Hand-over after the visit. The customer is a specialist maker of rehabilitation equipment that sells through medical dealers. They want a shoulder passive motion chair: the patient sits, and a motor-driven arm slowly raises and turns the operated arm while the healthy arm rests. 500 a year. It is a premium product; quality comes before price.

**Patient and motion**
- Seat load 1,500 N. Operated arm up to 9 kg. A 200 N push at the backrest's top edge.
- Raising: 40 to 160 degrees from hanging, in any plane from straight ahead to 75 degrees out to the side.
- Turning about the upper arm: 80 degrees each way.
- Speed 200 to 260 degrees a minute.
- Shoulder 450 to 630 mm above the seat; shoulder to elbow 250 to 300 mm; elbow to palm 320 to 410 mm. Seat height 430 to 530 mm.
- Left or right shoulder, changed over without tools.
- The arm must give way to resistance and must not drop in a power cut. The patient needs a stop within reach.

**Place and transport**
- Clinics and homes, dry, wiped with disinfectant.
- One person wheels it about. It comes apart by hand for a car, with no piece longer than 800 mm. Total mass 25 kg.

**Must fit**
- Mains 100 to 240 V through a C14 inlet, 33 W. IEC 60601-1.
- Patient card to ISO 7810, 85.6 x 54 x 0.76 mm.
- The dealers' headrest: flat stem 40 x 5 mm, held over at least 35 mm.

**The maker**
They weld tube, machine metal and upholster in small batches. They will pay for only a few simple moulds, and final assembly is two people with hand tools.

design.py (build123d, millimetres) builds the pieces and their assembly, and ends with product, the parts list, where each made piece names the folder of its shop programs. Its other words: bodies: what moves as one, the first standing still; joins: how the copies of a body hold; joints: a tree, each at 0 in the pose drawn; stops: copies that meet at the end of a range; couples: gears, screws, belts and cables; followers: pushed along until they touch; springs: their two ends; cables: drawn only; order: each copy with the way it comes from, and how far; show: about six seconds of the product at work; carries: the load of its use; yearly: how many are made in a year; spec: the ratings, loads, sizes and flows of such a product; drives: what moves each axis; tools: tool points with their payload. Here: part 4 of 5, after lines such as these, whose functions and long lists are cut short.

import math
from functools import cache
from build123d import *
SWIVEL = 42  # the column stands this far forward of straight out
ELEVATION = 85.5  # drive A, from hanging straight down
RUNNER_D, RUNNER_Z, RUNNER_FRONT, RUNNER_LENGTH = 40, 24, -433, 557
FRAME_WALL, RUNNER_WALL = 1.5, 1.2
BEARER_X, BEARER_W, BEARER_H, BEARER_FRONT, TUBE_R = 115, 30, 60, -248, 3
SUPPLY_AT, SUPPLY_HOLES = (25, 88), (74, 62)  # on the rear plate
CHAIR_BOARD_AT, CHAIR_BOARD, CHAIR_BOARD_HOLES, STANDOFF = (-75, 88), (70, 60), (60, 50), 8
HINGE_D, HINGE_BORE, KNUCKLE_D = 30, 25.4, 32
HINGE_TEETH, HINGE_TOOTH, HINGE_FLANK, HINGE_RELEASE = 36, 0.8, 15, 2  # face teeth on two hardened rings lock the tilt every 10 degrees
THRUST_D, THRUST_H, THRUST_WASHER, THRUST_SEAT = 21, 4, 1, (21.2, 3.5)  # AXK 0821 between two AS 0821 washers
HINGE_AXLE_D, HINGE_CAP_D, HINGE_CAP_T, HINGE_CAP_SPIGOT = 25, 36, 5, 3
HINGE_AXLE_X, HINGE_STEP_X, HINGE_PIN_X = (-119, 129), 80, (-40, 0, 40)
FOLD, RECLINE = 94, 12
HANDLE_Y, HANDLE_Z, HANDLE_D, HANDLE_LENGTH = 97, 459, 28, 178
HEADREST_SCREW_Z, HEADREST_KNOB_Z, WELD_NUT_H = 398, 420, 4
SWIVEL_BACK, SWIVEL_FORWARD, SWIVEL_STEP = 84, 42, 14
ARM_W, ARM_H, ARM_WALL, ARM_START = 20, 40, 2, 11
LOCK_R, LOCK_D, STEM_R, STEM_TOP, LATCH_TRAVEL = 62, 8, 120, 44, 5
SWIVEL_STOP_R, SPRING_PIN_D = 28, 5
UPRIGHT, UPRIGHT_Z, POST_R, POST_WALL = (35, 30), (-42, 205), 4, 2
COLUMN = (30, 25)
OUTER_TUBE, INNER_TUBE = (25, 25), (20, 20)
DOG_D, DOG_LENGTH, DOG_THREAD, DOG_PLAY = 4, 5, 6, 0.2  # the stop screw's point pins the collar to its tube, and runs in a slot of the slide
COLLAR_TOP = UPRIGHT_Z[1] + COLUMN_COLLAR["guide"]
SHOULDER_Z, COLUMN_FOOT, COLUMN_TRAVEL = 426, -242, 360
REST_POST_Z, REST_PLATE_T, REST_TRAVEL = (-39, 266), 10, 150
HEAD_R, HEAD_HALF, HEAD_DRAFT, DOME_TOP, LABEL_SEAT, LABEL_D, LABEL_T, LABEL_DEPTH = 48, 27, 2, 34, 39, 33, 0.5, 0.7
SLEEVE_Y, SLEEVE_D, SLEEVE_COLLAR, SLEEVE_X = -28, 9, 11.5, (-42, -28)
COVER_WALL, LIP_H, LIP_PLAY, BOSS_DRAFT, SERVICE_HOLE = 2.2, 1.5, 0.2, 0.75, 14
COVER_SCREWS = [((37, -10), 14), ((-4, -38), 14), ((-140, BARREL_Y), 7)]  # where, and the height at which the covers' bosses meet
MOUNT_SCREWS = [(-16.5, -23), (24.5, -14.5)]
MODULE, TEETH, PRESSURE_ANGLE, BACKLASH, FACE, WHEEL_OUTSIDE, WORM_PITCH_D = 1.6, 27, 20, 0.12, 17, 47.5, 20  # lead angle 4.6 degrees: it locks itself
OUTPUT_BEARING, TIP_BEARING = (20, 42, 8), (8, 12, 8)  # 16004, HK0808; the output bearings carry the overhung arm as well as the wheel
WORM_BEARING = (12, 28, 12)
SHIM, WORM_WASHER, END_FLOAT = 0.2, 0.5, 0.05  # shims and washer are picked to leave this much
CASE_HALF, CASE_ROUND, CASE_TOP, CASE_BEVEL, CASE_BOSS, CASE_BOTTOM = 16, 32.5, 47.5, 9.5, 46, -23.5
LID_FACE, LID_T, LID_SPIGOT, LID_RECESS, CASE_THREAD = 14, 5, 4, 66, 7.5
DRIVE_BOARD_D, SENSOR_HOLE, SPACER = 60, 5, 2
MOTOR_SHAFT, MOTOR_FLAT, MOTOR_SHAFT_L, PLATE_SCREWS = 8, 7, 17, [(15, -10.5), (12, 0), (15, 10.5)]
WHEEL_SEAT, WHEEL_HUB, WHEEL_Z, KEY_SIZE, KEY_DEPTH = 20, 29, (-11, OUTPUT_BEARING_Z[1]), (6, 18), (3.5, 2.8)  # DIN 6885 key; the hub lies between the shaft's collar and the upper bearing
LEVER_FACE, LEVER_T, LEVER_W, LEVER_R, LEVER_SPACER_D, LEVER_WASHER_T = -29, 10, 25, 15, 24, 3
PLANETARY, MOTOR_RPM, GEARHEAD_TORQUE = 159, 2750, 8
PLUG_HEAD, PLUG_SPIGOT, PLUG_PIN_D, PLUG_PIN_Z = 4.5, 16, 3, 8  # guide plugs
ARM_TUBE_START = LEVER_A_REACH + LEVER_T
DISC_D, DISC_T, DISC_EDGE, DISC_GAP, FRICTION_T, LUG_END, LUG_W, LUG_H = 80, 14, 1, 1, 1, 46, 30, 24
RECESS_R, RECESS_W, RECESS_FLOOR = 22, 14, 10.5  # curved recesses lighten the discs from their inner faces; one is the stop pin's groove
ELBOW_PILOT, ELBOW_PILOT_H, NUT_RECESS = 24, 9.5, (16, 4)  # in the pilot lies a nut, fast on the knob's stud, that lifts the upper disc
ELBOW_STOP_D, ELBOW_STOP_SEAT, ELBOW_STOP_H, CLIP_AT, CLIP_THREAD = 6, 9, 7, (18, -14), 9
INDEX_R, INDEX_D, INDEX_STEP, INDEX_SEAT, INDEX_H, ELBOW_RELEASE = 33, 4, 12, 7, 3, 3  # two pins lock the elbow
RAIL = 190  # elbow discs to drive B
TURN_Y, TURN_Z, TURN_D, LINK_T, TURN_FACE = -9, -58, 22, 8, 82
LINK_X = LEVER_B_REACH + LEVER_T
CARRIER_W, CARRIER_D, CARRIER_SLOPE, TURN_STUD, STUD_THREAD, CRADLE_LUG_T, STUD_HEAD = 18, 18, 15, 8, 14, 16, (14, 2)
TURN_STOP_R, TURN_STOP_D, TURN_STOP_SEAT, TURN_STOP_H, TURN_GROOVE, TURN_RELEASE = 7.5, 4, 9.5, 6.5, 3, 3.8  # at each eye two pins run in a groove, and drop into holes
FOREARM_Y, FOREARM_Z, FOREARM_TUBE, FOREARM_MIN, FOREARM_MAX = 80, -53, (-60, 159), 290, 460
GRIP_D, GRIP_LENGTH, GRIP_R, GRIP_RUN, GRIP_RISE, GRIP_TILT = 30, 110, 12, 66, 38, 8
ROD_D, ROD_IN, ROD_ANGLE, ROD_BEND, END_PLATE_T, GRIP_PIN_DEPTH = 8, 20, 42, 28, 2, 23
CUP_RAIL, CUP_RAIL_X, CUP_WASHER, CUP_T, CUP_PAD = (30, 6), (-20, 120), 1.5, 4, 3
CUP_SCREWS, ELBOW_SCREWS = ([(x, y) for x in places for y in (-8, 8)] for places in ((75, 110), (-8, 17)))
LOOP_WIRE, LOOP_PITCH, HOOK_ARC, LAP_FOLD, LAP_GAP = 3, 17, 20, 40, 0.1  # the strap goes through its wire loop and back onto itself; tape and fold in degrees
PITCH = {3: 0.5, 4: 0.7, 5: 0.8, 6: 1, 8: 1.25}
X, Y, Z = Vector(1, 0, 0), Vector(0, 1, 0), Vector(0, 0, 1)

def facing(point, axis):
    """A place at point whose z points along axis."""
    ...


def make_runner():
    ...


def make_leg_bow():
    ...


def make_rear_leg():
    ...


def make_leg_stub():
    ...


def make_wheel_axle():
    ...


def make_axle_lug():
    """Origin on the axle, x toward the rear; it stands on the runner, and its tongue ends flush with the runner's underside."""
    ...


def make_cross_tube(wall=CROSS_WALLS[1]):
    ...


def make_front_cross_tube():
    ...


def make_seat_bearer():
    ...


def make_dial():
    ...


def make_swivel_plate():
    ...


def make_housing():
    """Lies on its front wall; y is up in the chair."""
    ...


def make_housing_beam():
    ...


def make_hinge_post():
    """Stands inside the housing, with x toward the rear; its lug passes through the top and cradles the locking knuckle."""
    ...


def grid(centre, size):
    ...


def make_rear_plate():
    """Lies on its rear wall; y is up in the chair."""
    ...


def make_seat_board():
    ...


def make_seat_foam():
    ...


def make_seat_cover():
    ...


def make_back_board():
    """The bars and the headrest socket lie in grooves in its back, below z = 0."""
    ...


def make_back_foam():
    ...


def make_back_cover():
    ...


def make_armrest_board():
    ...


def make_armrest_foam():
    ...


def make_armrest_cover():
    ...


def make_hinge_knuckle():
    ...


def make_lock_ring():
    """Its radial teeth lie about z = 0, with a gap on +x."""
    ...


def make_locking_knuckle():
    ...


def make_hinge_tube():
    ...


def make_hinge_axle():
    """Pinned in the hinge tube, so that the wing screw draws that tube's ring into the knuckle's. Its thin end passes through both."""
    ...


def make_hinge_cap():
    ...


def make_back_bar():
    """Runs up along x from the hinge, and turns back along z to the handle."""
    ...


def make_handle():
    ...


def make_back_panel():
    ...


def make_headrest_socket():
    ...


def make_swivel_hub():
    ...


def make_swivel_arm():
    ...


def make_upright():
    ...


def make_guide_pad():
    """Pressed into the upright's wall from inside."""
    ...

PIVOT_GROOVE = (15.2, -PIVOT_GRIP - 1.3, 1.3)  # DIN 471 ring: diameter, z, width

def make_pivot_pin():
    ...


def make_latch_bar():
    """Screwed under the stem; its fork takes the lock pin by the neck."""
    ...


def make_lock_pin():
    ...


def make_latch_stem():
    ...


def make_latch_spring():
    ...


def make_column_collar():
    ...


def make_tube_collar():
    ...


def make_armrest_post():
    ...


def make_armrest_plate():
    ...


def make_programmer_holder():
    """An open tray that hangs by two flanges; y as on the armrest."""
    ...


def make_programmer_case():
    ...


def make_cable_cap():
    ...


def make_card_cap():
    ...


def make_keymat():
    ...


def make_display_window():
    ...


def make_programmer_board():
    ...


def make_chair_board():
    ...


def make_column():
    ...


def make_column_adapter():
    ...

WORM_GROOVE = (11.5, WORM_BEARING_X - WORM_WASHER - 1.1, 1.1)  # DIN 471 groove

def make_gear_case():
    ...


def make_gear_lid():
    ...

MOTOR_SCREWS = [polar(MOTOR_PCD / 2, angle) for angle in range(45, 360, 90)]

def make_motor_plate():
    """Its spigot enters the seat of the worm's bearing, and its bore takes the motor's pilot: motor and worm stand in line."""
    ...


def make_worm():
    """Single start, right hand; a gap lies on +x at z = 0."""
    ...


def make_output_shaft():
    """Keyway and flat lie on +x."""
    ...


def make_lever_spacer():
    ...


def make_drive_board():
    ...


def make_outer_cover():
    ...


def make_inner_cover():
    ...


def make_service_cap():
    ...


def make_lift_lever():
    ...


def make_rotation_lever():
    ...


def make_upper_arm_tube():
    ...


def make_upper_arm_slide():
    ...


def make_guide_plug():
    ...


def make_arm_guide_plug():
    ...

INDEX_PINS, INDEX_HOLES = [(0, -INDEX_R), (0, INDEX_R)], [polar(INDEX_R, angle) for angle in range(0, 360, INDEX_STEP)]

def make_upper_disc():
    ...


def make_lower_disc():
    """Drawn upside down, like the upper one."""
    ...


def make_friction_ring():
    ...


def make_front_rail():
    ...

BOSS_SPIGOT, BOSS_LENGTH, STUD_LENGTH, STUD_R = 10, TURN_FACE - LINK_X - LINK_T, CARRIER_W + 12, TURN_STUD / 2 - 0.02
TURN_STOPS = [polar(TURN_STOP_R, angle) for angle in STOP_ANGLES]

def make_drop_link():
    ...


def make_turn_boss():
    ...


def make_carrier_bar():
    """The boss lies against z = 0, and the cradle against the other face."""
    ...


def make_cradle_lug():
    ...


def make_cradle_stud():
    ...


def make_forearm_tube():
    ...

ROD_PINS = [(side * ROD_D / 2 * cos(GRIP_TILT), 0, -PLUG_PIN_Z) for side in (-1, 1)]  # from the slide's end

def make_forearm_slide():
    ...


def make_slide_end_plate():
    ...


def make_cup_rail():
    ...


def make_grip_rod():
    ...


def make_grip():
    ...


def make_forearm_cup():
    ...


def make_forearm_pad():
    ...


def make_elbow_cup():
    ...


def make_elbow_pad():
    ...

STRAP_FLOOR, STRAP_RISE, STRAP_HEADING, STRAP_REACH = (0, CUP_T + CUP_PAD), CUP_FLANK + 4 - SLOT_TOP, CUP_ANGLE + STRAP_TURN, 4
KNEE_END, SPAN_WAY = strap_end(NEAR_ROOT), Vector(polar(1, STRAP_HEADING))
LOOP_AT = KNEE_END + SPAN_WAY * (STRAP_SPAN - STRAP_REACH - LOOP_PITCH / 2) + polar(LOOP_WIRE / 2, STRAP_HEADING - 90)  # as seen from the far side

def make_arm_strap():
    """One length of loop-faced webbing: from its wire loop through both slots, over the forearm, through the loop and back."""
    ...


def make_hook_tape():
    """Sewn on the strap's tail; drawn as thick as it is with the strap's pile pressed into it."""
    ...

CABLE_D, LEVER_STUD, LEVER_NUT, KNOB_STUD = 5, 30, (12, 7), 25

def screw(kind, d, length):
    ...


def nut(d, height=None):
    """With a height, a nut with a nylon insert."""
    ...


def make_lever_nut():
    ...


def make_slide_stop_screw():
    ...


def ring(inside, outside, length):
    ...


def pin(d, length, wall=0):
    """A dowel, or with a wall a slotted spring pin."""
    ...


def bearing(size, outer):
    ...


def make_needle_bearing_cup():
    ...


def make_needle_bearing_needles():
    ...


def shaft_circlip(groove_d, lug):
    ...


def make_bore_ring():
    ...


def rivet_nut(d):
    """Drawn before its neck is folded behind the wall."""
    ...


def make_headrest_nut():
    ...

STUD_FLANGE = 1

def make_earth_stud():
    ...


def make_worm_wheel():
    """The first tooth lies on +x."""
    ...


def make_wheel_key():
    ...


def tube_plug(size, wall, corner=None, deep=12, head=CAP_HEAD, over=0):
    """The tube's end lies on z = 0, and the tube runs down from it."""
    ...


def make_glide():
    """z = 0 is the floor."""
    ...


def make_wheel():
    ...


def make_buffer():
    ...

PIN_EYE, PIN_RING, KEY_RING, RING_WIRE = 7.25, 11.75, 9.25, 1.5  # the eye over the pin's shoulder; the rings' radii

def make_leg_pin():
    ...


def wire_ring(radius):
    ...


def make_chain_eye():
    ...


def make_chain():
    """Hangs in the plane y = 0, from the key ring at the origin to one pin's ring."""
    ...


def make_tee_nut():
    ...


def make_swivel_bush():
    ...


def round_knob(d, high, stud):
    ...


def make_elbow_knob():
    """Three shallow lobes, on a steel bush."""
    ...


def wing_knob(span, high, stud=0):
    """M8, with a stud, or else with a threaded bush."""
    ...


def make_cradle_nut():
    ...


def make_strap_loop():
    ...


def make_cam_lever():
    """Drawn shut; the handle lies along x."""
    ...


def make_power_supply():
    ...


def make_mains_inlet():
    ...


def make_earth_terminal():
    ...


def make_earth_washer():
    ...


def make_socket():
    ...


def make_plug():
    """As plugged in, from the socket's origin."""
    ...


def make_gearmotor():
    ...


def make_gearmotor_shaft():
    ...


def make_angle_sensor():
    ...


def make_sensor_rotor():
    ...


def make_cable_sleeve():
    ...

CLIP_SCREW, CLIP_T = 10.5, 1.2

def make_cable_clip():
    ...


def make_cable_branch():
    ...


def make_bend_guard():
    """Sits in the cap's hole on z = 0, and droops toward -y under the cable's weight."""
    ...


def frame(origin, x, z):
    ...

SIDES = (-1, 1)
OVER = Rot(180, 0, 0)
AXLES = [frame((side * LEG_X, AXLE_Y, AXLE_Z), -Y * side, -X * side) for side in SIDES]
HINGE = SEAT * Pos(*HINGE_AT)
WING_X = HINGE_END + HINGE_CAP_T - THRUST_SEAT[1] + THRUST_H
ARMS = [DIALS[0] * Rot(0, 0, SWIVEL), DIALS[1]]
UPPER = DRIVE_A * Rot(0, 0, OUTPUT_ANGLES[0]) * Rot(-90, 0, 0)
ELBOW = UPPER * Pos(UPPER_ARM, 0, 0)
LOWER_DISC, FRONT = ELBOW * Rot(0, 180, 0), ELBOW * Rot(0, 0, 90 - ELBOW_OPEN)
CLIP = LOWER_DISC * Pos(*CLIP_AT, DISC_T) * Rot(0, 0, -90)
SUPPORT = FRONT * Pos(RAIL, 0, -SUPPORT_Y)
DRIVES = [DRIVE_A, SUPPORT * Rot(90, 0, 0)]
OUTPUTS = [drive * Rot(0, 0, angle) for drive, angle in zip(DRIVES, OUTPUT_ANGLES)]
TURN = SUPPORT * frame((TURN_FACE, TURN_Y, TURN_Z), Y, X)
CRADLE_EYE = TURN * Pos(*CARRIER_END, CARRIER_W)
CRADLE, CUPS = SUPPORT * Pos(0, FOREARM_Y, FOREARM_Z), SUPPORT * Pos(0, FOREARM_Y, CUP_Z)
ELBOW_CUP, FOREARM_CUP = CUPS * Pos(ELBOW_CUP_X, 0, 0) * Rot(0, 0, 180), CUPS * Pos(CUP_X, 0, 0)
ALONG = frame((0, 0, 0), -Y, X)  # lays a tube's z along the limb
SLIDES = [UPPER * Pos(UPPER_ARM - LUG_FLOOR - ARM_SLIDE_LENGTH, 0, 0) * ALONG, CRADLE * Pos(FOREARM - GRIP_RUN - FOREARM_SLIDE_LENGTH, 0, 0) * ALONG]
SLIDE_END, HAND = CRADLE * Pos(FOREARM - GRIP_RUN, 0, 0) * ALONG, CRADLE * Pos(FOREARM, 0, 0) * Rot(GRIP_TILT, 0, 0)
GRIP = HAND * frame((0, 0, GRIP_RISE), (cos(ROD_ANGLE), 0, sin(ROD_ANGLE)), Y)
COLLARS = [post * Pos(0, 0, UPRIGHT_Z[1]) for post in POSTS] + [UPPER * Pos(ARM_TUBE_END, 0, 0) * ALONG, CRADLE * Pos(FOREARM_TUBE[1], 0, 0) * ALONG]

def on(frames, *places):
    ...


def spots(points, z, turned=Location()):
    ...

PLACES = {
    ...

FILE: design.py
    "Outer cover": DRIVES,
    "Cover mount screw": on(DRIVES, *spots(MOUNT_SCREWS, -CASE_HALF - COVER_WALL, OVER)),
    "Cover screw": on(DRIVES, *[Pos(*point, z - COVER_WALL) * OVER for point, z in COVER_SCREWS]),
    "Cable sleeve": on(DRIVES, facing((0, SLEEVE_Y, 0), X)),
    "Service cap": on(DRIVES, Pos(0, 0, DOME_TOP - LABEL_DEPTH)),
    "Lever spacer": OUTPUTS,
    "Lift lever": [OUTPUTS[0] * Pos(0, 0, LEVER_FACE - LEVER_T)],
    "Rotation lever": [OUTPUTS[1] * Pos(0, 0, LEVER_FACE - LEVER_T)],
    "Lever washer": on(OUTPUTS, Pos(0, 0, LEVER_FACE - LEVER_T) * OVER),
    "Lever screw": on(OUTPUTS, Pos(0, 0, LEVER_FACE - LEVER_T - LEVER_WASHER_T) * OVER),
    # upper arm and elbow
    "Upper arm tube": [UPPER * Pos(ARM_TUBE_START, 0, 0) * ALONG],
    "Upper arm slide": SLIDES[:1],
    "Arm guide plug": SLIDES[:1],
    "Plug pin": on(SLIDES, facing((-INNER_TUBE[0] / 2, 0, PLUG_PIN_Z), X)),
    "Lower disc": [LOWER_DISC],
    "Friction ring": [ELBOW * Pos(0, 0, -FRICTION_T / 2)],
    "Elbow stop pin": [LOWER_DISC * Pos(RECESS_R, 0, -ELBOW_STOP_H)],
    "Index pin": on([LOWER_DISC], *spots(INDEX_PINS, -INDEX_H)),
    "Cable clip": [CLIP * Pos(-CLIP_SCREW, 0, 0)],
    "Clip screw": [CLIP * Pos(0, 0, 2 * CLIP_T)],
    "Upper disc": [FRONT],
    "Elbow knob": [ELBOW * Pos(0, 0, DISC_T)],
    "Elbow nut": [ELBOW * Pos(0, 0, ELBOW_PILOT_H + 0.4) * OVER],
    "Front rail": [FRONT * frame((RAIL, 0, 0), Y, X)],
    # forearm support
    "Drop link": [SUPPORT * frame((LINK_X, TURN_Y, 0), Y, X)],
    "Turn boss": [TURN * Pos(0, 0, -BOSS_LENGTH)],
    "Turn stop pin": on([TURN], *spots(TURN_STOPS, -TURN_STOP_SEAT)) + on([CRADLE_EYE], *spots(TURN_STOPS, TURN_STOP_SEAT, OVER)),
    "Carrier bar": [TURN],
    "Turn knob": [TURN * Pos(0, 0, CARRIER_W) * Rot(0, 0, 70)],
    "Cradle lug": [CRADLE_EYE],
    "Cradle stud": [CRADLE_EYE],
    "Cradle nut": [CRADLE_EYE * Pos(0, 0, -CARRIER_W) * OVER],
    "Forearm tube": [CRADLE * ALONG],
    "Forearm cap": [CRADLE * frame((FOREARM_TUBE[0], 0, 0), Y, -X)],
    "Cup rail": [CRADLE * Pos(0, 0, OUTER_TUBE[1] / 2)],
    "Cup washer": on([CUPS], *spots(ELBOW_SCREWS + CUP_SCREWS, -CUP_WASHER)),
    "Cup screw": on([CUPS], *spots(ELBOW_SCREWS + CUP_SCREWS, CUP_T)),
    "Elbow cup": [ELBOW_CUP],
    "Elbow pad": [ELBOW_CUP * Pos(0, 0, CUP_T)],
    "Forearm cup": [FOREARM_CUP],
    "Forearm pad": [FOREARM_CUP * Pos(0, 0, CUP_T)],
    "Arm strap": [FOREARM_CUP],
    "Hook tape": [FOREARM_CUP * Pos(0, KNEE_END.X, KNEE_END.Y) * Rot(STRAP_HEADING, 0, 0) * Pos(0, 0, -LOOP_WIRE)],
    "Strap loop": [FOREARM_CUP * Rot(0, 0, 180) * Pos(0, LOOP_AT.X, LOOP_AT.Y) * Rot(STRAP_HEADING, 0, 0)],
    "Forearm slide": SLIDES[1:],
    "Guide plug": SLIDES[1:],
    "Slide end plate": [SLIDE_END],
    "Grip rod": [HAND * Pos(-GRIP_RUN, side * ROD_D / 2, 0) for side in SIDES],
    "Rod pin": [SLIDE_END * facing(Y * INNER_TUBE[1] / 2 + at, -Y) for at in ROD_PINS[::-1]],
    "Grip": [GRIP],
    "Grip pin": [GRIP * facing((0, GRIP_D / 2 - GRIP_PIN_DEPTH, side * ROD_D / 2), Y) for side in SIDES],
}

if __name__ == "__main__":
    assembly = Compound(children=[
        *[place * make_runner() for place in PLACES["Runner"]],  # Runner
        *[place * make_leg_bow() for place in PLACES["Leg bow"]],  # Leg bow
        *[place * make_rear_leg() for place in PLACES["Rear leg"]],  # Rear leg
        *[place * make_leg_stub() for place in PLACES["Leg stub"]],  # Leg stub
        *[place * make_axle_lug() for place in PLACES["Axle lug"]],  # Axle lug
        *[place * make_wheel_axle() for place in PLACES["Wheel axle"]],  # Wheel axle
        *[place * tube_plug(RUNNER_D, RUNNER_WALL) for place in PLACES["Runner cap"]],  # Runner cap
        *[place * make_glide() for place in PLACES["Glide"]],  # Glide
        *[place * make_wheel() for place in PLACES["Wheel"]],  # Wheel
        *[place * ring(6.4, 25, 1.5) for place in PLACES["Wheel washer"]],  # Wheel washer
        *[place * screw("button", 6, 12) for place in PLACES["Wheel screw"]],  # Wheel screw
        *[place * make_front_cross_tube() for place in PLACES["Front cross tube"]],  # Front cross tube
        *[place * make_cross_tube() for place in PLACES["Rear cross tube"]],  # Rear cross tube
        *[place * make_seat_bearer() for place in PLACES["Seat bearer"]],  # Seat bearer
        *[place * tube_plug((BEARER_W, BEARER_H), FRAME_WALL, TUBE_R) for place in PLACES["Bearer cap"]],  # Bearer cap
        *[place * make_dial() for place in PLACES["Dial"]],  # Dial
        *[place * make_swivel_plate() for place in PLACES["Swivel plate"]],  # Swivel plate
        *[place * make_housing() for place in PLACES["Housing"]],  # Housing
        *[place * make_housing_beam() for place in PLACES["Housing beam"]],  # Housing beam
        *[place * make_hinge_post() for place in PLACES["Hinge post"]],  # Hinge post
        *[place * make_hinge_knuckle() for place in PLACES["Hinge knuckle"]],  # Hinge knuckle
        *[place * make_locking_knuckle() for place in PLACES["Locking knuckle"]],  # Locking knuckle
        *[place * rivet_nut(5) for place in PLACES["Frame nut"]],  # Frame nut
        *[place * make_buffer() for place in PLACES["Buffer"]],  # Buffer
        *[place * screw("button", 5, 20) for place in PLACES["Buffer screw"]],  # Buffer screw
        *[place * make_leg_pin() for place in PLACES["Leg pin"]],  # Leg pin
        *[place * wire_ring(PIN_RING) for place in PLACES["Pin ring"]],  # Pin ring
        *[place * make_chain_eye() for place in PLACES["Chain eye"]],  # Chain eye
        *[place * wire_ring(KEY_RING) for place in PLACES["Key ring"]],  # Key ring
        *[place * make_chain() for place in PLACES["Chain"]],  # Chain
        *[place * make_rear_plate() for place in PLACES["Rear plate"]],  # Rear plate
        *[place * screw("tapping", 3.5, 9.5) for place in PLACES["Rear plate screw"]],  # Rear plate screw
        *[place * make_power_supply() for place in PLACES["Power supply"]],  # Power supply
        *[place * screw("pan", 3, 3) for place in PLACES["Supply screw"]],  # Supply screw
        *[place * make_mains_inlet() for place in PLACES["Mains inlet"]],  # Mains inlet
        *[place * screw("countersunk", 3, 10) for place in PLACES["Inlet screw"]],  # Inlet screw
        *[place * nut(3) for place in PLACES["Inlet nut"]],  # Inlet nut
        *[place * make_earth_stud() for place in PLACES["Earth stud"]],  # Earth stud
        *[place * make_earth_terminal() for place in PLACES["Earth terminal"]],  # Earth terminal
        *[place * make_earth_washer() for place in PLACES["Earth washer"]],  # Earth washer
        *[place * nut(4, 5) for place in PLACES["Earth nut"]],  # Earth nut
        *[place * ring(3, 4.2, STANDOFF) for place in PLACES["Standoff"]],  # Standoff
        *[place * make_chair_board() for place in PLACES["Chair board"]],  # Chair board
        *[place * screw("pan", 3, 6) for place in PLACES["Chair board screw"]],  # Chair board screw
        *[place * make_socket() for place in PLACES["Socket"]],  # Socket
        *[place * make_socket() for place in PLACES["Drive socket"]],  # Drive socket
        *[place * nut(16) for place in PLACES["Socket nut"]],  # Socket nut
        *[place * make_plug() for place in PLACES["Plug"]],  # Plug
        *[place * make_plug() for place in PLACES["Drive plug"]],  # Drive plug
        *[place * make_seat_board() for place in PLACES["Seat board"]],  # Seat board
        *[place * make_seat_foam() for place in PLACES["Seat foam"]],  # Seat foam
        *[place * make_seat_cover() for place in PLACES["Seat cover"]],  # Seat cover
        *[place * make_tee_nut() for place in PLACES["Tee nut"]],  # Tee nut
        *[place * screw("button", 6, 12) for place in PLACES["Seat screw"]],  # Seat screw
        *[place * make_hinge_tube() for place in PLACES["Hinge tube"]],  # Hinge tube
        *[place * make_hinge_axle() for place in PLACES["Hinge axle"]],  # Hinge axle
        *[place * make_lock_ring() for place in PLACES["Lock ring"]],  # Lock ring
        *[place * pin(SPRING_PIN_D, 26, 1) for place in PLACES["Hinge pin"]],  # Hinge pin
        *[place * tube_plug(KNUCKLE_D, (KNUCKLE_D - HINGE_BORE) / 2, head=HINGE_CAP_T, over=(HINGE_CAP_D - KNUCKLE_D) / 2) for place in PLACES["Hinge plug"]],  # Hinge plug
        *[place * make_hinge_cap() for place in PLACES["Hinge cap"]],  # Hinge cap
        *[place * ring(8.1, THRUST_D, THRUST_H - THRUST_WASHER) for place in PLACES["Thrust bearing"]],  # Thrust bearing
        *[place * ring(8.1, THRUST_D, THRUST_WASHER) for place in PLACES["Thrust bearing washer"]],  # Thrust bearing washer
        *[place * wing_knob(32, 19, stud=KNOB_STUD) for place in PLACES["Backrest wing screw"]],  # Backrest wing screw
        *[place * make_back_bar() for place in PLACES["Back bar"]],  # Back bar
        *[place * make_handle() for place in PLACES["Handle"]],  # Handle
        *[place * tube_plug(HANDLE_D, FRAME_WALL) for place in PLACES["Handle cap"]],  # Handle cap
        *[place * make_back_board() for place in PLACES["Back board"]],  # Back board
        *[place * make_back_foam() for place in PLACES["Back foam"]],  # Back foam
        *[place * make_back_cover() for place in PLACES["Back cover"]],  # Back cover
        *[place * screw("countersunk", 6, 16) for place in PLACES["Back screw"]],  # Back screw
        *[place * make_back_panel() for place in PLACES["Back panel"]],  # Back panel
        *[place * screw("tapping", 3.5, 13) for place in PLACES["Panel screw"]],  # Panel screw
        *[place * make_headrest_socket() for place in PLACES["Headrest socket"]],  # Headrest socket
        *[place * screw("button", 6, 10) for place in PLACES["Headrest screw"]],  # Headrest screw
        *[place * make_tee_nut() for place in PLACES["Headrest tee nut"]],  # Headrest tee nut
        *[place * make_headrest_nut() for place in PLACES["Headrest nut"]],  # Headrest nut
        *[place * round_knob(20, 18, 10) for place in PLACES["Headrest knob"]],  # Headrest knob
        *[place * make_swivel_hub() for place in PLACES["Swivel hub"]],  # Swivel hub
        *[place * make_swivel_arm() for place in PLACES["Swivel arm"]],  # Swivel arm
        *[place * make_upright() for place in PLACES["Upright"]],  # Upright
        *[place * make_swivel_bush() for place in PLACES["Swivel bush"]],  # Swivel bush
        *[place * make_pivot_pin() for place in PLACES["Pivot pin"]],  # Pivot pin
        *[place * shaft_circlip(PIVOT_GROOVE[0], 3.7) for place in PLACES["Pivot circlip"]],  # Pivot circlip
        *[place * pin(SPRING_PIN_D, ARM_H + 5, 1) for place in PLACES["Swivel stop pin"]],  # Swivel stop pin
        *[place * make_latch_bar() for place in PLACES["Latch bar"]],  # Latch bar
        *[place * make_lock_pin() for place in PLACES["Lock pin"]],  # Lock pin
        *[place * make_latch_stem() for place in PLACES["Latch stem"]],  # Latch stem
        *[place * screw("countersunk", 3, 10) for place in PLACES["Latch screw"]],  # Latch screw
        *[place * make_latch_spring() for place in PLACES["Latch spring"]],  # Latch spring
        *[place * round_knob(18, 15, 8) for place in PLACES["Latch knob"]],  # Latch knob
        *[place * screw("set", 5, 4) for place in PLACES["Guide screw"]],  # Guide screw
        *[place * make_guide_pad() for place in PLACES["Guide pad"]],  # Guide pad
        *[place * make_column_collar() for place in PLACES["Column collar"]],  # Column collar
        *[place * make_tube_collar() for place in PLACES["Tube collar"]],  # Tube collar
        *[place * make_cam_lever() for place in PLACES["Cam lever"]],  # Cam lever
        *[place * make_lever_nut() for place in PLACES["Lever nut"]],  # Lever nut
        *[place * screw("cap", 4, 30) for place in PLACES["Collar screw"]],  # Collar screw
        *[place * nut(4, 5) for place in PLACES["Collar nut"]],  # Collar nut
        *[place * make_slide_stop_screw() for place in PLACES["Slide stop screw"]],  # Slide stop screw
        *[place * make_armrest_post() for place in PLACES["Armrest post"]],  # Armrest post
        *[place * make_armrest_plate() for place in PLACES["Armrest plate"]],  # Armrest plate
        *[place * make_armrest_board() for place in PLACES["Armrest board"]],  # Armrest board
        *[place * make_armrest_foam() for place in PLACES["Armrest foam"]],  # Armrest foam
        *[place * make_armrest_cover() for place in PLACES["Armrest cover"]],  # Armrest cover
        *[place * screw("tapping", 3.5, 19) for place in PLACES["Armrest plate screw"]],  # Armrest plate screw
        *[place * screw("tapping", 3.5, 13) for place in PLACES["Armrest screw"]],  # Armrest screw
        *[place * make_programmer_holder() for place in PLACES["Programmer holder"]],  # Programmer holder
        *[place * make_programmer_case() for place in PLACES["Programmer case"]],  # Programmer case
        *[place * make_keymat() for place in PLACES["Keymat"]],  # Keymat
        *[place * make_display_window() for place in PLACES["Display window"]],  # Display window
        *[place * make_programmer_board() for place in PLACES["Programmer board"]],  # Programmer board
        *[place * make_cable_cap() for place in PLACES["Cable cap"]],  # Cable cap
        *[place * make_card_cap() for place in PLACES["Card cap"]],  # Card cap
        *[place * screw("tapping", 2.9, 13) for place in PLACES["Cap screw"]],  # Cap screw
        *[place * make_bend_guard() for place in PLACES["Bend guard"]],  # Bend guard
        *[place * make_column() for place in PLACES["Column"]],  # Column
        *[place * tube_plug(COLUMN, POST_WALL, POST_R) for place in PLACES["Column cap"]],  # Column cap
        *[place * rivet_nut(4) for place in PLACES["Column stop nut"]],  # Column stop nut
        *[place * screw("cap", 4, 12) for place in PLACES["Column stop screw"]],  # Column stop screw
        *[place * make_column_adapter() for place in PLACES["Column adapter"]],  # Column adapter
        *[place * pin(SPRING_PIN_D, COLUMN[0], 1) for place in PLACES["Adapter pin"]],  # Adapter pin
        *[place * make_cable_branch() for place in PLACES["Cable branch"]],  # Cable branch
        *[place * make_gear_case() for place in PLACES["Gear case"]],  # Gear case
        *[place * pin(SPRING_PIN_D, CASE_HALF + LID_FACE, 1) for place in PLACES["Case pin"]],  # Case pin
        *[place * bearing(OUTPUT_BEARING, True) for place in PLACES["Output bearing outer"]],  # Output bearing outer
        *[place * bearing(OUTPUT_BEARING, False) for place in PLACES["Output bearing inner"]],  # Output bearing inner
        *[place * bearing(WORM_BEARING, True) for place in PLACES["Worm bearing outer"]],  # Worm bearing outer
        *[place * bearing(WORM_BEARING, False) for place in PLACES["Worm bearing inner"]],  # Worm bearing inner
        *[place * ring(WORM_BEARING[0] + 0.1, 18, WORM_WASHER) for place in PLACES["Worm washer"]],  # Worm washer
        *[place * shaft_circlip(WORM_GROOVE[0], 3.3) for place in PLACES["Worm circlip"]],  # Worm circlip
        *[place * make_needle_bearing_cup() for place in PLACES["Tip bearing outer"]],  # Tip bearing outer
        *[place * make_needle_bearing_needles() for place in PLACES["Tip bearing inner"]],  # Tip bearing inner
        *[place * make_worm() for place in PLACES["Worm"]],  # Worm
        *[place * ring(22, WORM_BEARING[1] - 0.1, SHIM) for place in PLACES["Worm shim"]],  # Worm shim
        *[place * make_bore_ring() for place in PLACES["Bore ring"]],  # Bore ring
        *[place * make_output_shaft() for place in PLACES["Output shaft"]],  # Output shaft
        *[place * make_wheel_key() for place in PLACES["Wheel key"]],  # Wheel key
        *[place * make_worm_wheel() for place in PLACES["Worm wheel"]],  # Worm wheel
        *[place * ring(30, OUTPUT_BEARING[1] - 0.1, SHIM) for place in PLACES["Output shim"]],  # Output shim
        *[place * make_gear_lid() for place in PLACES["Gear lid"]],  # Gear lid
        *[place * screw("countersunk", 3, 10) for place in PLACES["Lid screw"]],  # Lid screw
        *[place * make_gearmotor() for place in PLACES["Gearmotor"]],  # Gearmotor
        *[place * make_gearmotor_shaft() for place in PLACES["Gearmotor shaft"]],  # Gearmotor shaft
        *[place * make_motor_plate() for place in PLACES["Motor plate"]],  # Motor plate
        *[place * screw("countersunk", 3, 10) for place in PLACES["Motor screw"]],  # Motor screw
        *[place * screw("cap", 3, 10) for place in PLACES["Motor plate screw"]],  # Motor plate screw
        *[place * ring(3.2, 6, SPACER) for place in PLACES["Board spacer"]],  # Board spacer
        *[place * make_drive_board() for place in PLACES["Drive board"]],  # Drive board
        *[place * screw("pan", 3, 8) for place in PLACES["Drive board screw"]],  # Drive board screw
        *[place * make_angle_sensor() for place in PLACES["Angle sensor"]],  # Angle sensor
        *[place * make_sensor_rotor() for place in PLACES["Angle sensor rotor"]],  # Angle sensor rotor
        *[place * make_inner_cover() for place in PLACES["Inner cover"]],  # Inner cover
        *[place * make_outer_cover() for place in PLACES["Outer cover"]],  # Outer cover
        *[place * screw("pan", 3, 8) for place in PLACES["Cover mount screw"]],  # Cover mount screw
        *[place * screw("tapping", 2.9, 13) for place in PLACES["Cover screw"]],  # Cover screw
        *[place * make_cable_sleeve() for place in PLACES["Cable sleeve"]],  # Cable sleeve
        *[place * make_service_cap() for place in PLACES["Service cap"]],  # Service cap
        *[place * make_lever_spacer() for place in PLACES["Lever spacer"]],  # Lever spacer
        *[place * make_lift_lever() for place in PLACES["Lift lever"]],  # Lift lever
        *[place * make_rotation_lever() for place in PLACES["Rotation lever"]],  # Rotation lever
        *[place * ring(6.4, 17, LEVER_WASHER_T) for place in PLACES["Lever washer"]],  # Lever washer
        *[place * screw("button", 6, 16) for place in PLACES["Lever screw"]],  # Lever screw
        *[place * make_upper_arm_tube() for place in PLACES["Upper arm tube"]],  # Upper arm tube
        *[place * make_upper_arm_slide() for place in PLACES["Upper arm slide"]],  # Upper arm slide
        *[place * make_arm_guide_plug() for place in PLACES["Arm guide plug"]],  # Arm guide plug
        *[place * pin(PLUG_PIN_D, INNER_TUBE[0], 0.6) for place in PLACES["Plug pin"]],  # Plug pin
        *[place * make_lower_disc() for place in PLACES["Lower disc"]],  # Lower disc
        *[place * make_friction_ring() for place in PLACES["Friction ring"]],  # Friction ring
        *[place * pin(ELBOW_STOP_D, ELBOW_STOP_SEAT + ELBOW_STOP_H) for place in PLACES["Elbow stop pin"]],  # Elbow stop pin
        *[place * pin(INDEX_D, INDEX_SEAT + INDEX_H) for place in PLACES["Index pin"]],  # Index pin
        *[place * make_cable_clip() for place in PLACES["Cable clip"]],  # Cable clip
        *[place * screw("pan", 4, 8) for place in PLACES["Clip screw"]],  # Clip screw
        *[place * make_upper_disc() for place in PLACES["Upper disc"]],  # Upper disc
        *[place * make_elbow_knob() for place in PLACES["Elbow knob"]],  # Elbow knob
        *[place * nut(8) for place in PLACES["Elbow nut"]],  # Elbow nut
        *[place * make_front_rail() for place in PLACES["Front rail"]],  # Front rail
        *[place * make_drop_link() for place in PLACES["Drop link"]],  # Drop link
        *[place * make_turn_boss() for place in PLACES["Turn boss"]],  # Turn boss
        *[place * pin(TURN_STOP_D, TURN_STOP_SEAT + TURN_STOP_H) for place in PLACES["Turn stop pin"]],  # Turn stop pin
        *[place * make_carrier_bar() for place in PLACES["Carrier bar"]],  # Carrier bar
        *[place * wing_knob(26, 16) for place in PLACES["Turn knob"]],  # Turn knob
        *[place * make_cradle_lug() for place in PLACES["Cradle lug"]],  # Cradle lug
        *[place * make_cradle_stud() for place in PLACES["Cradle stud"]],  # Cradle stud
        *[place * make_cradle_nut() for place in PLACES["Cradle nut"]],  # Cradle nut
        *[place * make_forearm_tube() for place in PLACES["Forearm tube"]],  # Forearm tube
        *[place * tube_plug(OUTER_TUBE, POST_WALL, POST_R, deep=4) for place in PLACES["Forearm cap"]],  # Forearm cap
        *[place * make_cup_rail() for place in PLACES["Cup rail"]],  # Cup rail
        *[place * ring(4.2, 14, CUP_WASHER) for place in PLACES["Cup washer"]],  # Cup washer
        *[place * screw("countersunk", 4, 10) for place in PLACES["Cup screw"]],  # Cup screw
        *[place * make_elbow_cup() for place in PLACES["Elbow cup"]],  # Elbow cup
        *[place * make_elbow_pad() for place in PLACES["Elbow pad"]],  # Elbow pad
        *[place * make_forearm_cup() for place in PLACES["Forearm cup"]],  # Forearm cup
        *[place * make_forearm_pad() for place in PLACES["Forearm pad"]],  # Forearm pad
        *[place * make_arm_strap() for place in PLACES["Arm strap"]],  # Arm strap
        *[place * make_hook_tape() for place in PLACES["Hook tape"]],  # Hook tape
        *[place * make_strap_loop() for place in PLACES["Strap loop"]],  # Strap loop
        *[place * make_forearm_slide() for place in PLACES["Forearm slide"]],  # Forearm slide
        *[place * make_guide_plug() for place in PLACES["Guide plug"]],  # Guide plug
        *[place * make_slide_end_plate() for place in PLACES["Slide end plate"]],  # Slide end plate
        *[place * make_grip_rod() for place in PLACES["Grip rod"]],  # Grip rod
        *[place * pin(PLUG_PIN_D, INNER_TUBE[1], 0.6) for place in PLACES["Rod pin"]],  # Rod pin
        *[place * make_grip() for place in PLACES["Grip"]],  # Grip
        *[place * pin(PLUG_PIN_D, INNER_TUBE[0], 0.6) for place in PLACES["Grip pin"]],  # Grip pin
    ])


# ================================================================ product
STEEL, ALU, SHEET_ALU, ACETAL = "mild steel S235", "aluminium 6063-T6", "aluminium 5052-H32", "acetal (POM)"
GREY, VINYL_BLUE, COVER_BLUE, BLACK, BRIGHT, ZINC = "#d4d6d8 paint", "#3a7fbe plastic", "#4a79b4 plastic", "black plastic", "aluminium", "zinc steel"

MADE = [
    (STEEL, GREY, "Runner, Leg bow, Rear leg, Leg stub, Axle lug, Wheel axle, Front cross tube, Rear cross tube, Seat bearer, Housing beam, Dial, Swivel plate, Hinge knuckle, Handle, "
     "Headrest socket, Swivel hub, Swivel arm, Upright, Upper arm tube"),
    ("structural steel S355", GREY, "Hinge post, Locking knuckle, Hinge tube, Back bar, Lift lever"),
    ("steel DC01", GREY, "Housing, Rear plate"),
    ("structural steel S355", ZINC, "Rotation lever, Drop link, Turn boss, Armrest post, Armrest plate, Upper arm slide, Lower disc, Upper disc, Front rail"),
    (STEEL, ZINC, "Latch bar"),
    ("free-cutting steel 11SMnPb30", ZINC, "Pivot pin, Lock pin, Latch stem, Lever spacer, Cradle stud"),
    ("alloy steel 42CrMo4", "bright steel", "Output shaft"),
    ("alloy steel 42CrMo4", ZINC, "Lock ring"),
    ("steel C45", ZINC, "Column adapter"),
    ("case-hardening steel 16MnCr5", "bright steel", "Worm"),
    ("stainless steel 304", "stainless steel", "Latch spring"),
    (ALU, BRIGHT, "Column, Programmer case"),
    ("aluminium 6061-T6", BRIGHT, "Gear case, Gear lid, Motor plate, Carrier bar, Cradle lug, Forearm tube, Forearm slide, Slide end plate, Cup rail, Grip rod, Hinge axle"),
    (ALU, "#1c1c1e anodised", "Column collar, Tube collar"),
    ("aluminium 6061-T6", "#1c1c1e anodised", "Hinge cap"),
    (SHEET_ALU, BRIGHT, "Back panel"),
    (SHEET_ALU, "#e4e6e8 paint", "Programmer holder"),
    ("plywood", "plywood", "Seat board, Armrest board"),
    ("plywood", "#3a7fbe paint", "Back board"),
    ("foam", "#e8e0c0 plastic", "Seat foam, Back foam, Armrest foam, Elbow pad, Forearm pad"),
    ("fabric", VINYL_BLUE, "Seat cover, Back cover, Armrest cover"),
    ("ABS", COVER_BLUE, "Inner cover, Outer cover"),
    ("ABS", "#d9dad6 plastic", "Elbow cup, Forearm cup"),
    (ACETAL, BLACK, "Cable cap, Card cap, Guide plug, Arm guide plug, Guide pad"),
    (ACETAL, "white plastic", "Grip"),
    ("rubber NBR", "black rubber", "Friction ring"),
    ("PET", "white plastic", "Service cap"),
    ("fabric", "#efece6 plastic", "Arm strap, Hook tape"),
    ("silicone", "#c9cdd2 plastic", "Keymat"),
    ("acrylic", "clear", "Display window"),
    ("FR4", "green", "Drive board, Chair board, Programmer board"),
]
STANDARD = {
    "ISO7380 M6x12": "Wheel screw, Seat screw", "ISO7380 M6x16": "Lever screw", "ISO7380 M5x20": "Buffer screw", "ISO4762 M4x30": "Collar screw", "ISO4762 M4x12": "Column stop screw",
    "ISO4762 M3x10": "Motor plate screw", "ISO10642 M3x10": "Inlet screw, Latch screw, Motor screw, Lid screw", "ISO10642 M4x10": "Cup screw", "ISO4035 M8": "Elbow nut",
    "ISO10642 M6x16": "Back screw", "ISO7045 M3x3": "Supply screw", "ISO7045 M3x6": "Chair board screw", "ISO7045 M3x8": "Drive board screw, Cover mount screw",
    "ISO7045 M4x8": "Clip screw", "TAPPING 2.9x13": "Cap screw, Cover screw", "TAPPING 3.5x9.5": "Rear plate screw", "ISO7380 M6x10": "Headrest screw",
    "TAPPING 3.5x13": "Panel screw, Armrest screw", "ISO4032 M3": "Inlet nut", "ISO10511 M4": "Earth nut, Collar nut", "STANDOFF M3x8": "Standoff",
    "TAPPING 3.5x19": "Armrest plate screw",
}


def names(text):
    return text.split(", ")


def thread(male, d, start, end, at=(0, 0)):
    return {"male": male, "d": d, "pitch": PITCH.get(d, 1), "from": [*at, start], "to": [*at, end]}


def unit(name, material, finish, grams, *threads, **more):
    return {"bought": name, "material": material, "finish": finish, "grams": grams, **({"threads": list(threads)} if threads else {}), **more}


def plug_unit(tube, grams):
    return unit(f"ribbed end plug, flat head, for tube {tube}", "polyethylene", BLACK, grams)


def spring_pin(size, grams):
    return unit(f"slotted spring pin ISO 8752 {size}, heavy duty", "spring steel", "blackened spring steel", grams)


def dowel(d, length, grams):
    return unit(f"hardened dowel pin {d} m6 x {length}, steel, ISO 8734", "hardened steel, 60 HRC", "ground steel", grams)


def blind_nut(d, grams):
    return unit(f"blind rivet nut M{d}, flat head, sheet 0.5-3, steel", ZINC, ZINC, grams, thread(False, d, -d - 1.5, -2 * d - 2))


NEEDLES, DOUBLE_ROW = "drawn cup needle bearing HK0808, 8 x 12 x 8", "double-row angular contact ball bearing 3001-2RS, 12 x 28 x 12, static rating 3.75 kN"
DEEP_GROOVE = "deep groove ball bearing 16004-2RS, 20 x 42 x 8, static rating 4.05 kN"
GEARMOTOR = f"brushless planetary gear motor 32 mm with Hall sensors, 24 V, 25 W, {PLANETARY}:1, {MOTOR_RPM / PLANETARY:.0f} rpm, {GEARHEAD_TORQUE} N m, shaft {MOTOR_SHAFT}"
DETENT_PIN, SENSOR = "ball detent pin 6 x 30 with pull ring 25, stainless", "hollow-shaft position potentiometer 10 k, 333 degrees, 5 V, at mid-travel with the flat toward the wiper's pad"
THRUST_NEEDLES = "needle thrust bearing AXK 0821 with two washers AS 0821, 8 x 21 x 4"
SOCKET, PLUG = "GX aviation connector, 16 mm panel socket, {} pins, 125 V, 5 A", "GX aviation plug GX16-{0}, {0} contacts, 7 mm cable, 200 V, 5 A"
pieces = {name: {"folder": name.lower().replace(" ", "_"), "material": material, "finish": finish} for material, finish, listed in MADE for name in names(listed)}
pieces |= {name: {"bought": size} for size, listed in STANDARD.items() for name in names(listed)}
pieces |= {
    "Runner cap": plug_unit("40 round x 1-2", 5), "Bearer cap": plug_unit("60 x 30 x 1-2.5", 9), "Handle cap": plug_unit("28 round x 1-2", 3),
    "Hinge plug": plug_unit("32 round x 3-3.5, head 36", 6), "Column cap": plug_unit("30 x 25 x 1-2", 4), "Forearm cap": plug_unit("25 x 25 x 1-2.5", 3),
    "Glide": unit("saddle glide for 40 mm tube, with a 6 mm split snap peg", "polyethylene", BLACK, 10),
    "Wheel": unit("solid wheel 100 x 24, bore 12, plain bearing, grey rubber, 50 kg", "pa6", "#9a9a94 plastic", 120),
    "Wheel washer": unit("large or penny washer M6, 25 x 1.5, zinc steel", ZINC, ZINC, 5.4),
    "Lever washer": unit("hardened washer DIN 6340 6.4 x 17 x 3", "hardened steel", ZINC, 4.6),
    "Frame nut": blind_nut(5, 2), "Column stop nut": blind_nut(4, 1.4),
    "Headrest nut": unit("hexagon weld nut DIN 929 M5", "mild steel", GREY, 1.6, thread(False, 5, 0, WELD_NUT_H)),
    "Earth stud": unit("earthing weld stud M4 x 10 with wide flange 8, copper-plated steel", "mild steel", "copper", 1.3, thread(True, 4, STUD_FLANGE, 10)),
    "Elbow stop pin": dowel(6, 16, 3.6), "Index pin": dowel(4, 10, 1), "Turn stop pin": dowel(4, 16, 1.6),
    "Buffer": unit("rubber foot 30 x 15, screw hole M5, 21 kg", "rubber", "black rubber", 11),
    "Leg pin": unit(DETENT_PIN, "stainless steel 304", "stainless steel", 10.4), "Pin ring": unit(DETENT_PIN, "stainless steel 304", "stainless steel", 1),
    "Chain eye": unit("closed eye with collar and M5 x 14 shank, zinc plated steel", ZINC, ZINC, 7, thread(True, 5, -14, 0)),
    "Key ring": unit("split key ring 20", "spring steel", "nickel", 1), "Chain": unit("link chain 1.6 x 9, 13 links, zinc-plated", ZINC, ZINC, 7),
    "Power supply": unit("enclosed medical power supply 24 V 50 W, 2.2 A, 99 x 82 x 30, IEC 60601-1, 2 x MOPP, 4 kV, touch current under 0.1 mA", "aluminium", BRIGHT, 230,
                         *[thread(False, 3, 0, 2, at) for at in grid((0, 0), SUPPLY_HOLES)]),
    "Mains inlet": unit("medical IEC appliance inlet with two-pole switch and a fuse in each pole, C14, 10 A, screwed", "pa6", BLACK, 29),
    "Earth terminal": unit("uninsulated earth ring terminal for an M4 stud, two 0.75 mm2 wires", "copper, tinned", "tin", 0.7),
    "Earth washer": unit("serrated lock washer DIN 6798 A 4.3, 8 x 0.5", "spring steel", ZINC, 0.13),
    "Socket": unit(SOCKET.format(6), "zinc alloy, nickel plated", "nickel", 11.5, thread(True, 16, 0, 11.5)),
    "Drive socket": unit(SOCKET.format(4), "zinc alloy, nickel plated", "nickel", 11.5, thread(True, 16, 0, 11.5)),
    "Socket nut": unit("panel nut M16 x 1", "brass, nickel plated", "nickel", 1.4, thread(False, 16, 0, 2)),
    "Plug": unit(PLUG.format(6), "zinc alloy, nickel plated", "nickel", 23, thread(False, 16, 4.5, 11.5)),
    "Drive plug": unit(PLUG.format(4), "zinc alloy, nickel plated", "nickel", 23, thread(False, 16, 4.5, 11.5)),
    **{name: unit("knock-in flange nut for plywood M6 x 9, ribbed barrel 8, steel", "mild steel", ZINC, 3.8, thread(False, 6, -7.7, 1.3)) for name in names("Tee nut, Headrest tee nut")},
    "Hinge pin": spring_pin("5 x 26", 2.5), "Swivel stop pin": spring_pin("5 x 45", 4.3), "Adapter pin": spring_pin("5 x 30", 2.9), "Case pin": spring_pin("5 x 30", 2.9),
    "Plug pin": spring_pin("3 x 20", 0.7), "Grip pin": spring_pin("3 x 20", 0.7), "Rod pin": spring_pin("3 x 20", 0.7),
    "Slide stop screw": unit("slotted pan head screw with small head and dog point DIN 922 M6 x 6, dog 4 x 5, steel 8.8", "steel", ZINC, 2.9, thread(True, 6, 0, -DOG_THREAD)),
    "Thrust bearing": unit(THRUST_NEEDLES, "bearing steel 100Cr6", "bright steel", 4.3), "Thrust bearing washer": unit(THRUST_NEEDLES, "bearing steel 100Cr6", "bright steel", 2.3),
    "Backrest wing screw": unit("plastic wing screw 32, M8 x 25 steel stud", "steel", BLACK, 19, thread(True, 8, 0, -KNOB_STUD)),
    "Turn knob": unit("plastic wing nut 26, M8 brass bush", "pa6, glass-filled", BLACK, 11, thread(False, 8, 0, 13)),
    "Cradle nut": unit("knurled thumb nut M8, 18 x 12, stainless", "stainless steel 304", "stainless steel", 18, thread(False, 8, 0, 12)),
    "Strap loop": unit("welded wire loop for 50 mm webbing, 54 x 14 inside, wire 3, stainless", "stainless steel 304", "stainless steel", 8),
    "Elbow knob": unit("three-lobed knob 42, steel bush 12, M8 x 25 steel stud", "steel", BLACK, 38, thread(True, 8, 0, -KNOB_STUD)),
    "Headrest knob": unit("fluted knob 20, M5 x 10 steel stud", "pa6, glass-filled", BLACK, 9, thread(True, 5, 0, -10)),
    "Latch knob": unit("fluted knob 18, M5 x 8 steel stud", "pa6, glass-filled", BLACK, 7, thread(True, 5, 0, -8)),
    "Cam lever": unit("eccentric clamping lever 54, M5 x 30 stud, 1.5 kN", "zinc alloy", "black paint", 24, thread(True, 5, 0, -LEVER_STUD)),
    "Lever nut": unit("slotted round adjusting nut M5, 12 x 7, with nylon patch, stainless", "stainless steel 304", "stainless steel", 4.8, thread(False, 5, 0, LEVER_NUT[1])),
    "Guide screw": unit("self-locking set screw with nylon tip and nylon patch M5 x 4, socket 2.5", "steel", "blackened steel", 0.4, thread(True, 5, 0, -4)),
    "Swivel bush": unit("flanged plain bush 16 x 18 x 12, flange 24, plastic", "filled pa6 with solid lubricant", "dark grey plastic", 1.2),
    "Pivot circlip": unit("shaft circlip DIN 471 16 x 1, groove 15.2 x 1.1", "spring steel", "blackened spring steel", 0.76),
    "Output bearing outer": unit(DEEP_GROOVE, "bearing steel 100Cr6", "bright steel", 34), "Output bearing inner": unit(DEEP_GROOVE, "bearing steel 100Cr6", "bright steel", 16),
    "Tip bearing outer": unit(NEEDLES, "case-hardened sheet steel", "bright steel", 1.5), "Tip bearing inner": unit(NEEDLES, "bearing steel 100Cr6", "bright steel", 1.2),
    "Worm bearing outer": unit(DOUBLE_ROW, "bearing steel 100Cr6", "bright steel", 21), "Worm bearing inner": unit(DOUBLE_ROW, "bearing steel 100Cr6", "bright steel", 11),
    "Worm shim": unit("shim ring 22 x 28 x 0.2, steel, DIN 988", "spring steel", "bright steel", 0.37),
    "Output shim": unit("shim ring 30 x 42 x 0.2, steel, DIN 988", "spring steel", "bright steel", 1.1),
    "Worm washer": unit("shim ring 12 x 18 x 0.5, steel, DIN 988", "spring steel", "bright steel", 0.55),
    "Worm circlip": unit("shaft circlip DIN 471 12 x 1, groove 11.5 x 1.1", "spring steel", "blackened spring steel", 0.5),
    "Bore ring": unit("bore circlip DIN 472 28 x 1.2, groove 29.4 x 1.3", "spring steel", "blackened spring steel", 1.8),
    "Worm wheel": unit(f"throated worm wheel, module {MODULE}, {TEETH} teeth, for a right-hand single-start worm {WORM_PITCH_D}, face {FACE}, bore {WHEEL_SEAT} H7 with keyway, CuAl10Fe5Ni5",
                       "aluminium bronze", "bronze", 165),
    "Wheel key": unit("parallel key DIN6885 A 6 x 6 x 18, steel C45", "steel C45", "bright steel", 4.7),
    "Gearmotor": unit(GEARMOTOR, "steel", "steel", 400, *[thread(False, 3, 0, -6, at) for at in MOTOR_SCREWS]), "Gearmotor shaft": unit(GEARMOTOR, "steel C45", "steel", 9),
    "Angle sensor": unit(SENSOR, "pa6", BLACK, 0.3), "Angle sensor rotor": unit(SENSOR, "pa6", "white plastic", 0.1),
    "Board spacer": unit("round spacer M3 x 2, bore 3.2, outside 6, nylon", "pa6", "white nylon", 0.1),
    "Cable sleeve": unit("moulded-on cable sleeve 9 x 14 with collar 11.5, for 5 mm cable", "rubber", "black rubber", 1),
    "Bend guard": unit("moulded-on strain relief bush with bend guard, hole 10, cable 5", "rubber", "black rubber", 3),
    "Cable branch": unit("moulded Y splice for 5 mm cable, 4 cores, one in and two out", "pvc", BLACK, 2),
    "Cable clip": unit("nylon P-clip 5 mm, 10 wide, M4", "pa6", "white nylon", 0.6, flexible=True),
    "Cup washer": unit("rubber washer 4.2 x 14 x 1.5", "rubber", "black rubber", 0.3),
}
pieces["Turn boss"]["threads"] = [thread(True, 8, BOSS_LENGTH + STUD_LENGTH - STUD_THREAD, BOSS_LENGTH + STUD_LENGTH)]
pieces["Cradle stud"]["threads"] = [thread(True, 8, -STUD_LENGTH, STUD_THREAD - STUD_LENGTH)]
for name in names("Seat cover, Back cover, Armrest cover, Arm strap, Service cap"):
    pieces[name]["flexible"] = True


def copies(listed, part=1, of=1):
    """The copies of the listed pieces; or, of each, the share that belongs to one of several like groups."""
    counts = {name: len(PLACES[name]) // of for name in names(listed)}
    return [f"{name}-{(part - 1) * count + k + 1}" for name, count in counts.items() for k in range(count)]


def place_of(copy):
    name, number = copy.rsplit("-", 1)
    return PLACES[name][int(number) - 1]


def point(at, local=(0, 0, 0)):
    return [round(v, 4) for v in (at * Pos(*local)).position]


def way(at, local=Z):
    return [round(v, 6) for v in ((at * Pos(*local)).position - at.position).normalized()]


COLLAR_SET = "Cam lever, Lever nut, Collar screw, Collar nut"
SWIVEL_SET = "Swivel hub, Swivel arm, Upright, Swivel bush, Swivel stop pin, Latch spring, Guide screw, Guide pad, Column collar"
LATCH_SET = "Latch bar, Lock pin, Latch stem, Latch screw, Latch knob"
CASE_SET = ("Gear case, Case pin, Output bearing outer, Worm bearing outer, Tip bearing outer, Worm shim, Bore ring, Output shim, Gear lid, Lid screw, Gearmotor, Motor plate, Motor screw, Motor plate screw, "
            "Board spacer, Drive board, Drive board screw, Angle sensor, Inner cover, Outer cover, Cover mount screw, Cover screw, Cable sleeve, Service cap")
WORM_SET = "Worm, Worm bearing inner, Worm washer, Worm circlip, Tip bearing inner, Gearmotor shaft"
OUTPUT_SET = "Output shaft, Wheel key, Worm wheel, Output bearing inner, Angle sensor rotor, Lever spacer, Lever washer, Lever screw"
bodies = {
    "chair": copies("Seat bearer"),
    "right wheel": ["Wheel-1"],
    "left wheel": ["Wheel-2"],
    "backrest": copies("Hinge tube, Hinge axle, Hinge pin, Back bar, Handle, Handle cap, Back board, Back foam, Back cover, Back screw, Back panel, "
                       "Panel screw, Headrest socket, Headrest nut, Headrest screw, Headrest tee nut, Headrest knob") + copies("Tee nut", 2, 2) + ["Lock ring-1"],
    "backrest screw": copies("Backrest wing screw, Thrust bearing washer"),
    "drive swivel arm": copies(SWIVEL_SET, 1, 2) + copies(COLLAR_SET, 1, 4),
    "drive latch": copies(LATCH_SET, 1, 2),
    "rest swivel arm": copies(SWIVEL_SET, 2, 2) + copies(COLLAR_SET, 2, 4),
    "rest latch": copies(LATCH_SET, 2, 2),
    "armrest": copies("Armrest post, Armrest plate, Armrest board, Armrest foam, Armrest cover, Armrest plate screw, Armrest screw, Programmer holder, Programmer case, Keymat, Display window, "
                      "Programmer board, Cable cap, Card cap, Cap screw, Bend guard") + ["Column cap-2"],
    "column": copies("Column, Column stop nut, Column stop screw, Column adapter, Adapter pin, Cable branch") + ["Column cap-1"] + copies(CASE_SET, 1, 2),
    "worm A": copies(WORM_SET, 1, 2),
    "upper arm": copies("Lift lever, Upper arm tube") + copies(OUTPUT_SET + ", Tube collar, Slide stop screw", 1, 2) + copies(COLLAR_SET, 3, 4),
    "elbow": copies("Upper arm slide, Arm guide plug, Lower disc, Friction ring, Elbow stop pin, Index pin, Cable clip, Clip screw") + ["Plug pin-1"],
    "elbow knob": copies("Elbow knob, Elbow nut"),
    "front rail": copies("Upper disc, Front rail") + copies(CASE_SET, 2, 2),
    "worm B": copies(WORM_SET, 2, 2),
    "rotation arm": copies("Rotation lever, Drop link, Turn boss") + copies("Turn stop pin", 1, 2) + copies(OUTPUT_SET, 2, 2),
    "turn knob": copies("Turn knob"),
    "carrier": copies("Carrier bar"),
    "cradle nut": copies("Cradle nut"),
    "forearm": copies("Forearm tube, Cradle lug, Cradle stud, Forearm cap, Cup rail, Cup washer, Cup screw, Elbow cup, Elbow pad, Forearm cup, Forearm pad, Arm strap, Hook tape, Strap loop")
    + copies("Turn stop pin, Tube collar, Slide stop screw", 2, 2) + copies(COLLAR_SET, 4, 4),
    "hand": copies("Forearm slide, Guide plug, Slide end plate, Grip rod, Rod pin, Grip, Grip pin") + ["Plug pin-2"],
}


def pairs(kind, *listed):
    """Joins each copy of the first piece to the copy of the second that it belongs to."""
    found = []
    for text in listed:
        small, large = (copies(name) if name in PLACES else [name] for name in names(text))
        found += [[copy, large[k * len(large) // len(small)], kind] for k, copy in enumerate(small)]
    return found


joins = [
    *pairs("weld", "Leg bow, Runner", "Rear leg, Runner", "Rear leg, Leg bow", "Leg stub, Leg bow", "Axle lug, Runner", "Wheel axle, Axle lug", "Seat bearer, Front cross tube", "Seat bearer, Rear cross tube",
           "Seat bearer, Housing", "Housing beam, Housing", "Hinge post, Housing", "Housing beam, Hinge post", "Hinge knuckle, Housing", "Locking knuckle, Housing",
           "Locking knuckle, Hinge post", "Earth stud-1, Rear plate", "Earth stud-2, Housing", "Headrest nut, Headrest socket", "Dial, Seat bearer", "Swivel plate, Seat bearer", "Swivel arm, Swivel hub", "Upright, Swivel arm", "Back bar, Hinge tube",
           "Back bar, Handle", "Armrest plate, Armrest post", "Upper arm tube, Lift lever", "Upper arm slide, Lower disc", "Front rail, Upper disc", "Drop link, Rotation lever",
           "Turn boss, Drop link", "Cradle lug, Forearm tube", "Cup rail, Forearm tube"),
    *pairs("crimp", "Frame nut, Front cross tube", "Column stop nut, Column"),
    *pairs("press", "Runner cap, Runner", "Bearer cap, Seat bearer", "Standoff, Rear plate", "Headrest tee nut, Back board", "Hinge pin, Hinge axle", "Hinge pin, Hinge tube", "Hinge plug, Hinge knuckle",
           "Handle cap, Handle", "Swivel bush, Swivel hub", "Swivel stop pin, Swivel arm", "Column cap-1, Column", "Column cap-2, Armrest post", "Adapter pin, Column adapter", "Adapter pin, Column", "Case pin, Gear case",
           "Lock ring-1, Hinge tube", "Lock ring-2, Locking knuckle", "Guide pad, Upright", "Output bearing inner, Output shaft", "Worm bearing inner, Worm", "Tip bearing outer, Gear case", "Worm wheel, Output shaft",
           "Plug pin-1, Arm guide plug", "Plug pin-2, Guide plug", "Plug pin-1, Upper arm slide", "Plug pin-2, Forearm slide", "Elbow stop pin, Lower disc", "Index pin, Lower disc", "Cradle stud, Cradle lug",
           "Forearm cap, Forearm tube", "Grip rod, Grip", "Grip pin, Grip rod", "Grip pin, Grip", "Rod pin, Grip rod", "Rod pin, Slide end plate", "Rod pin, Forearm slide"),
    *[[f"Output bearing outer-{2 * k - 1}", f"Gear case-{k}", "press"] for k in (1, 2)],
    *[[copy, seat, "press"] for k, seat in ((1, "Column adapter-1"), (2, "Front rail-1")) for copy in copies("Case pin", k, 2)],
    *[[copy, seat, "press"] for k, seat in ((1, "Turn boss-1"), (2, "Cradle lug-1")) for copy in copies("Turn stop pin", k, 2)],
    *[[copy, board, "press"] for k, board in ((1, "Seat board-1"), (2, "Back board-1")) for copy in copies("Tee nut", k, 2)],
    *pairs("snap", "Glide, Runner", "Leg pin, Front cross tube", "Pivot circlip, Pivot pin", "Worm circlip, Worm", "Bore ring, Gear case", "Bend guard, Cable cap"),
    *pairs("glue", "Seat foam, Seat board", "Back foam, Back board", "Armrest foam, Armrest board", "Display window, Programmer case", "Keymat, Programmer case",
           "Service cap, Outer cover", "Friction ring, Lower disc", "Elbow pad, Elbow cup", "Forearm pad, Forearm cup", "Column adapter, Column"),
    *pairs("glue", "Seat cover, Seat foam", "Back cover, Back foam", "Armrest cover, Armrest foam"),  # their hems are also stapled under the boards
    *pairs("glue", "Column adapter, Gear case-1", "Front rail, Gear case-2"),  # retaining compound takes up the tenon's play
    *pairs("sew", "Hook tape, Arm strap"),
    *pairs("glue", "Lever screw, Output shaft", "Wheel screw, Wheel axle", "Latch screw, Latch stem", "Latch knob, Latch stem", "Elbow nut, Elbow knob", "Chain eye, Frame nut-2",
           "Slide stop screw, Tube collar"),  # thread locker
    *pairs("clamp", "Column collar, Upright", "Tube collar-1, Upper arm tube", "Tube collar-2, Forearm tube"),
    *pairs("linked", "Key ring, Chain eye", "Chain, Key ring", "Chain, Pin ring", "Strap loop, Arm strap"),
    *pairs("solder", "Angle sensor, Drive board"),
    *pairs("rests", "Cable cap, Programmer holder", "Card cap, Programmer holder"),
]


def joint(name, kind, on_body, moves, at, span=None, axis=Z, **more):
    return {"name": name, "type": kind, "on": on_body, "moves": moves, "at": point(at), "axis": way(at, axis), **({"range": span} if span else {}), **more}


ELEVATION_RANGE, ROTATION_RANGE = (30, 175), (-90, 90)
RAISED, ELBOW_THREAD = {"column height": 300}, KNOB_STUD - DISC_T + ELBOW_PILOT_H - NUT_RECESS[1]
opened = lambda release: math.ceil(release / PITCH[8]) * 360
unscrewed = lambda engaged: [0, round(engaged / PITCH[8] * 360)]
joints = [
    joint("right wheel", "hinge", "chair", "right wheel", AXLES[0]),
    joint("left wheel", "hinge", "chair", "left wheel", AXLES[1]),
    joint("backrest tilt", "turn-slide", "chair", "backrest", HINGE, {"slide": [-HINGE_RELEASE, 0], "turn": [-RECLINE, FOLD]}, X,
          after={"backrest screw": opened(HINGE_RELEASE), "backrest tilt.slide": -HINGE_RELEASE, **RAISED}, holds_by=["Lock ring-1", "Lock ring-2"]),
    joint("backrest screw", "screw", "backrest", "backrest screw", HINGE, unscrewed(HINGE_AXLE_X[1] + KNOB_STUD - WING_X + 1), X, pitch=PITCH[8], comes_out=True),
    joint("drive swivel", "hinge", "chair", "drive swivel arm", ARMS[0], [-SWIVEL_BACK - SWIVEL, SWIVEL_FORWARD - SWIVEL], after={"drive latch": LATCH_TRAVEL}, holds_by=["Lock pin-1", "Dial-1"]),
    joint("drive latch", "slide", "drive swivel arm", "drive latch", ARMS[0] * Pos(STEM_R, 0, 0), [0, LATCH_TRAVEL], -Z),
    joint("rest swivel", "hinge", "chair", "rest swivel arm", ARMS[1], [-SWIVEL_FORWARD, SWIVEL_BACK], after={"rest latch": LATCH_TRAVEL, **RAISED}, holds_by=["Lock pin-2", "Dial-2"]),
    joint("rest latch", "slide", "rest swivel arm", "rest latch", ARMS[1] * Pos(STEM_R, 0, 0), [0, LATCH_TRAVEL], -Z),
    joint("armrest height", "slide", "rest swivel arm", "armrest", COLLARS[1], [COLLAR_TOP - REST_POST_Z[1], REST_TRAVEL], after=RAISED, comes_out=True, holds_by=["Column collar-2", "Armrest post-1"]),
    joint("column height", "slide", "drive swivel arm", "column", COLLARS[0], [0, COLUMN_TRAVEL], comes_out=True, holds_by=["Column collar-1", "Column-1"]),
    joint("elevation", "hinge", "column", "upper arm", OUTPUTS[0], [end - ELEVATION for end in ELEVATION_RANGE]),
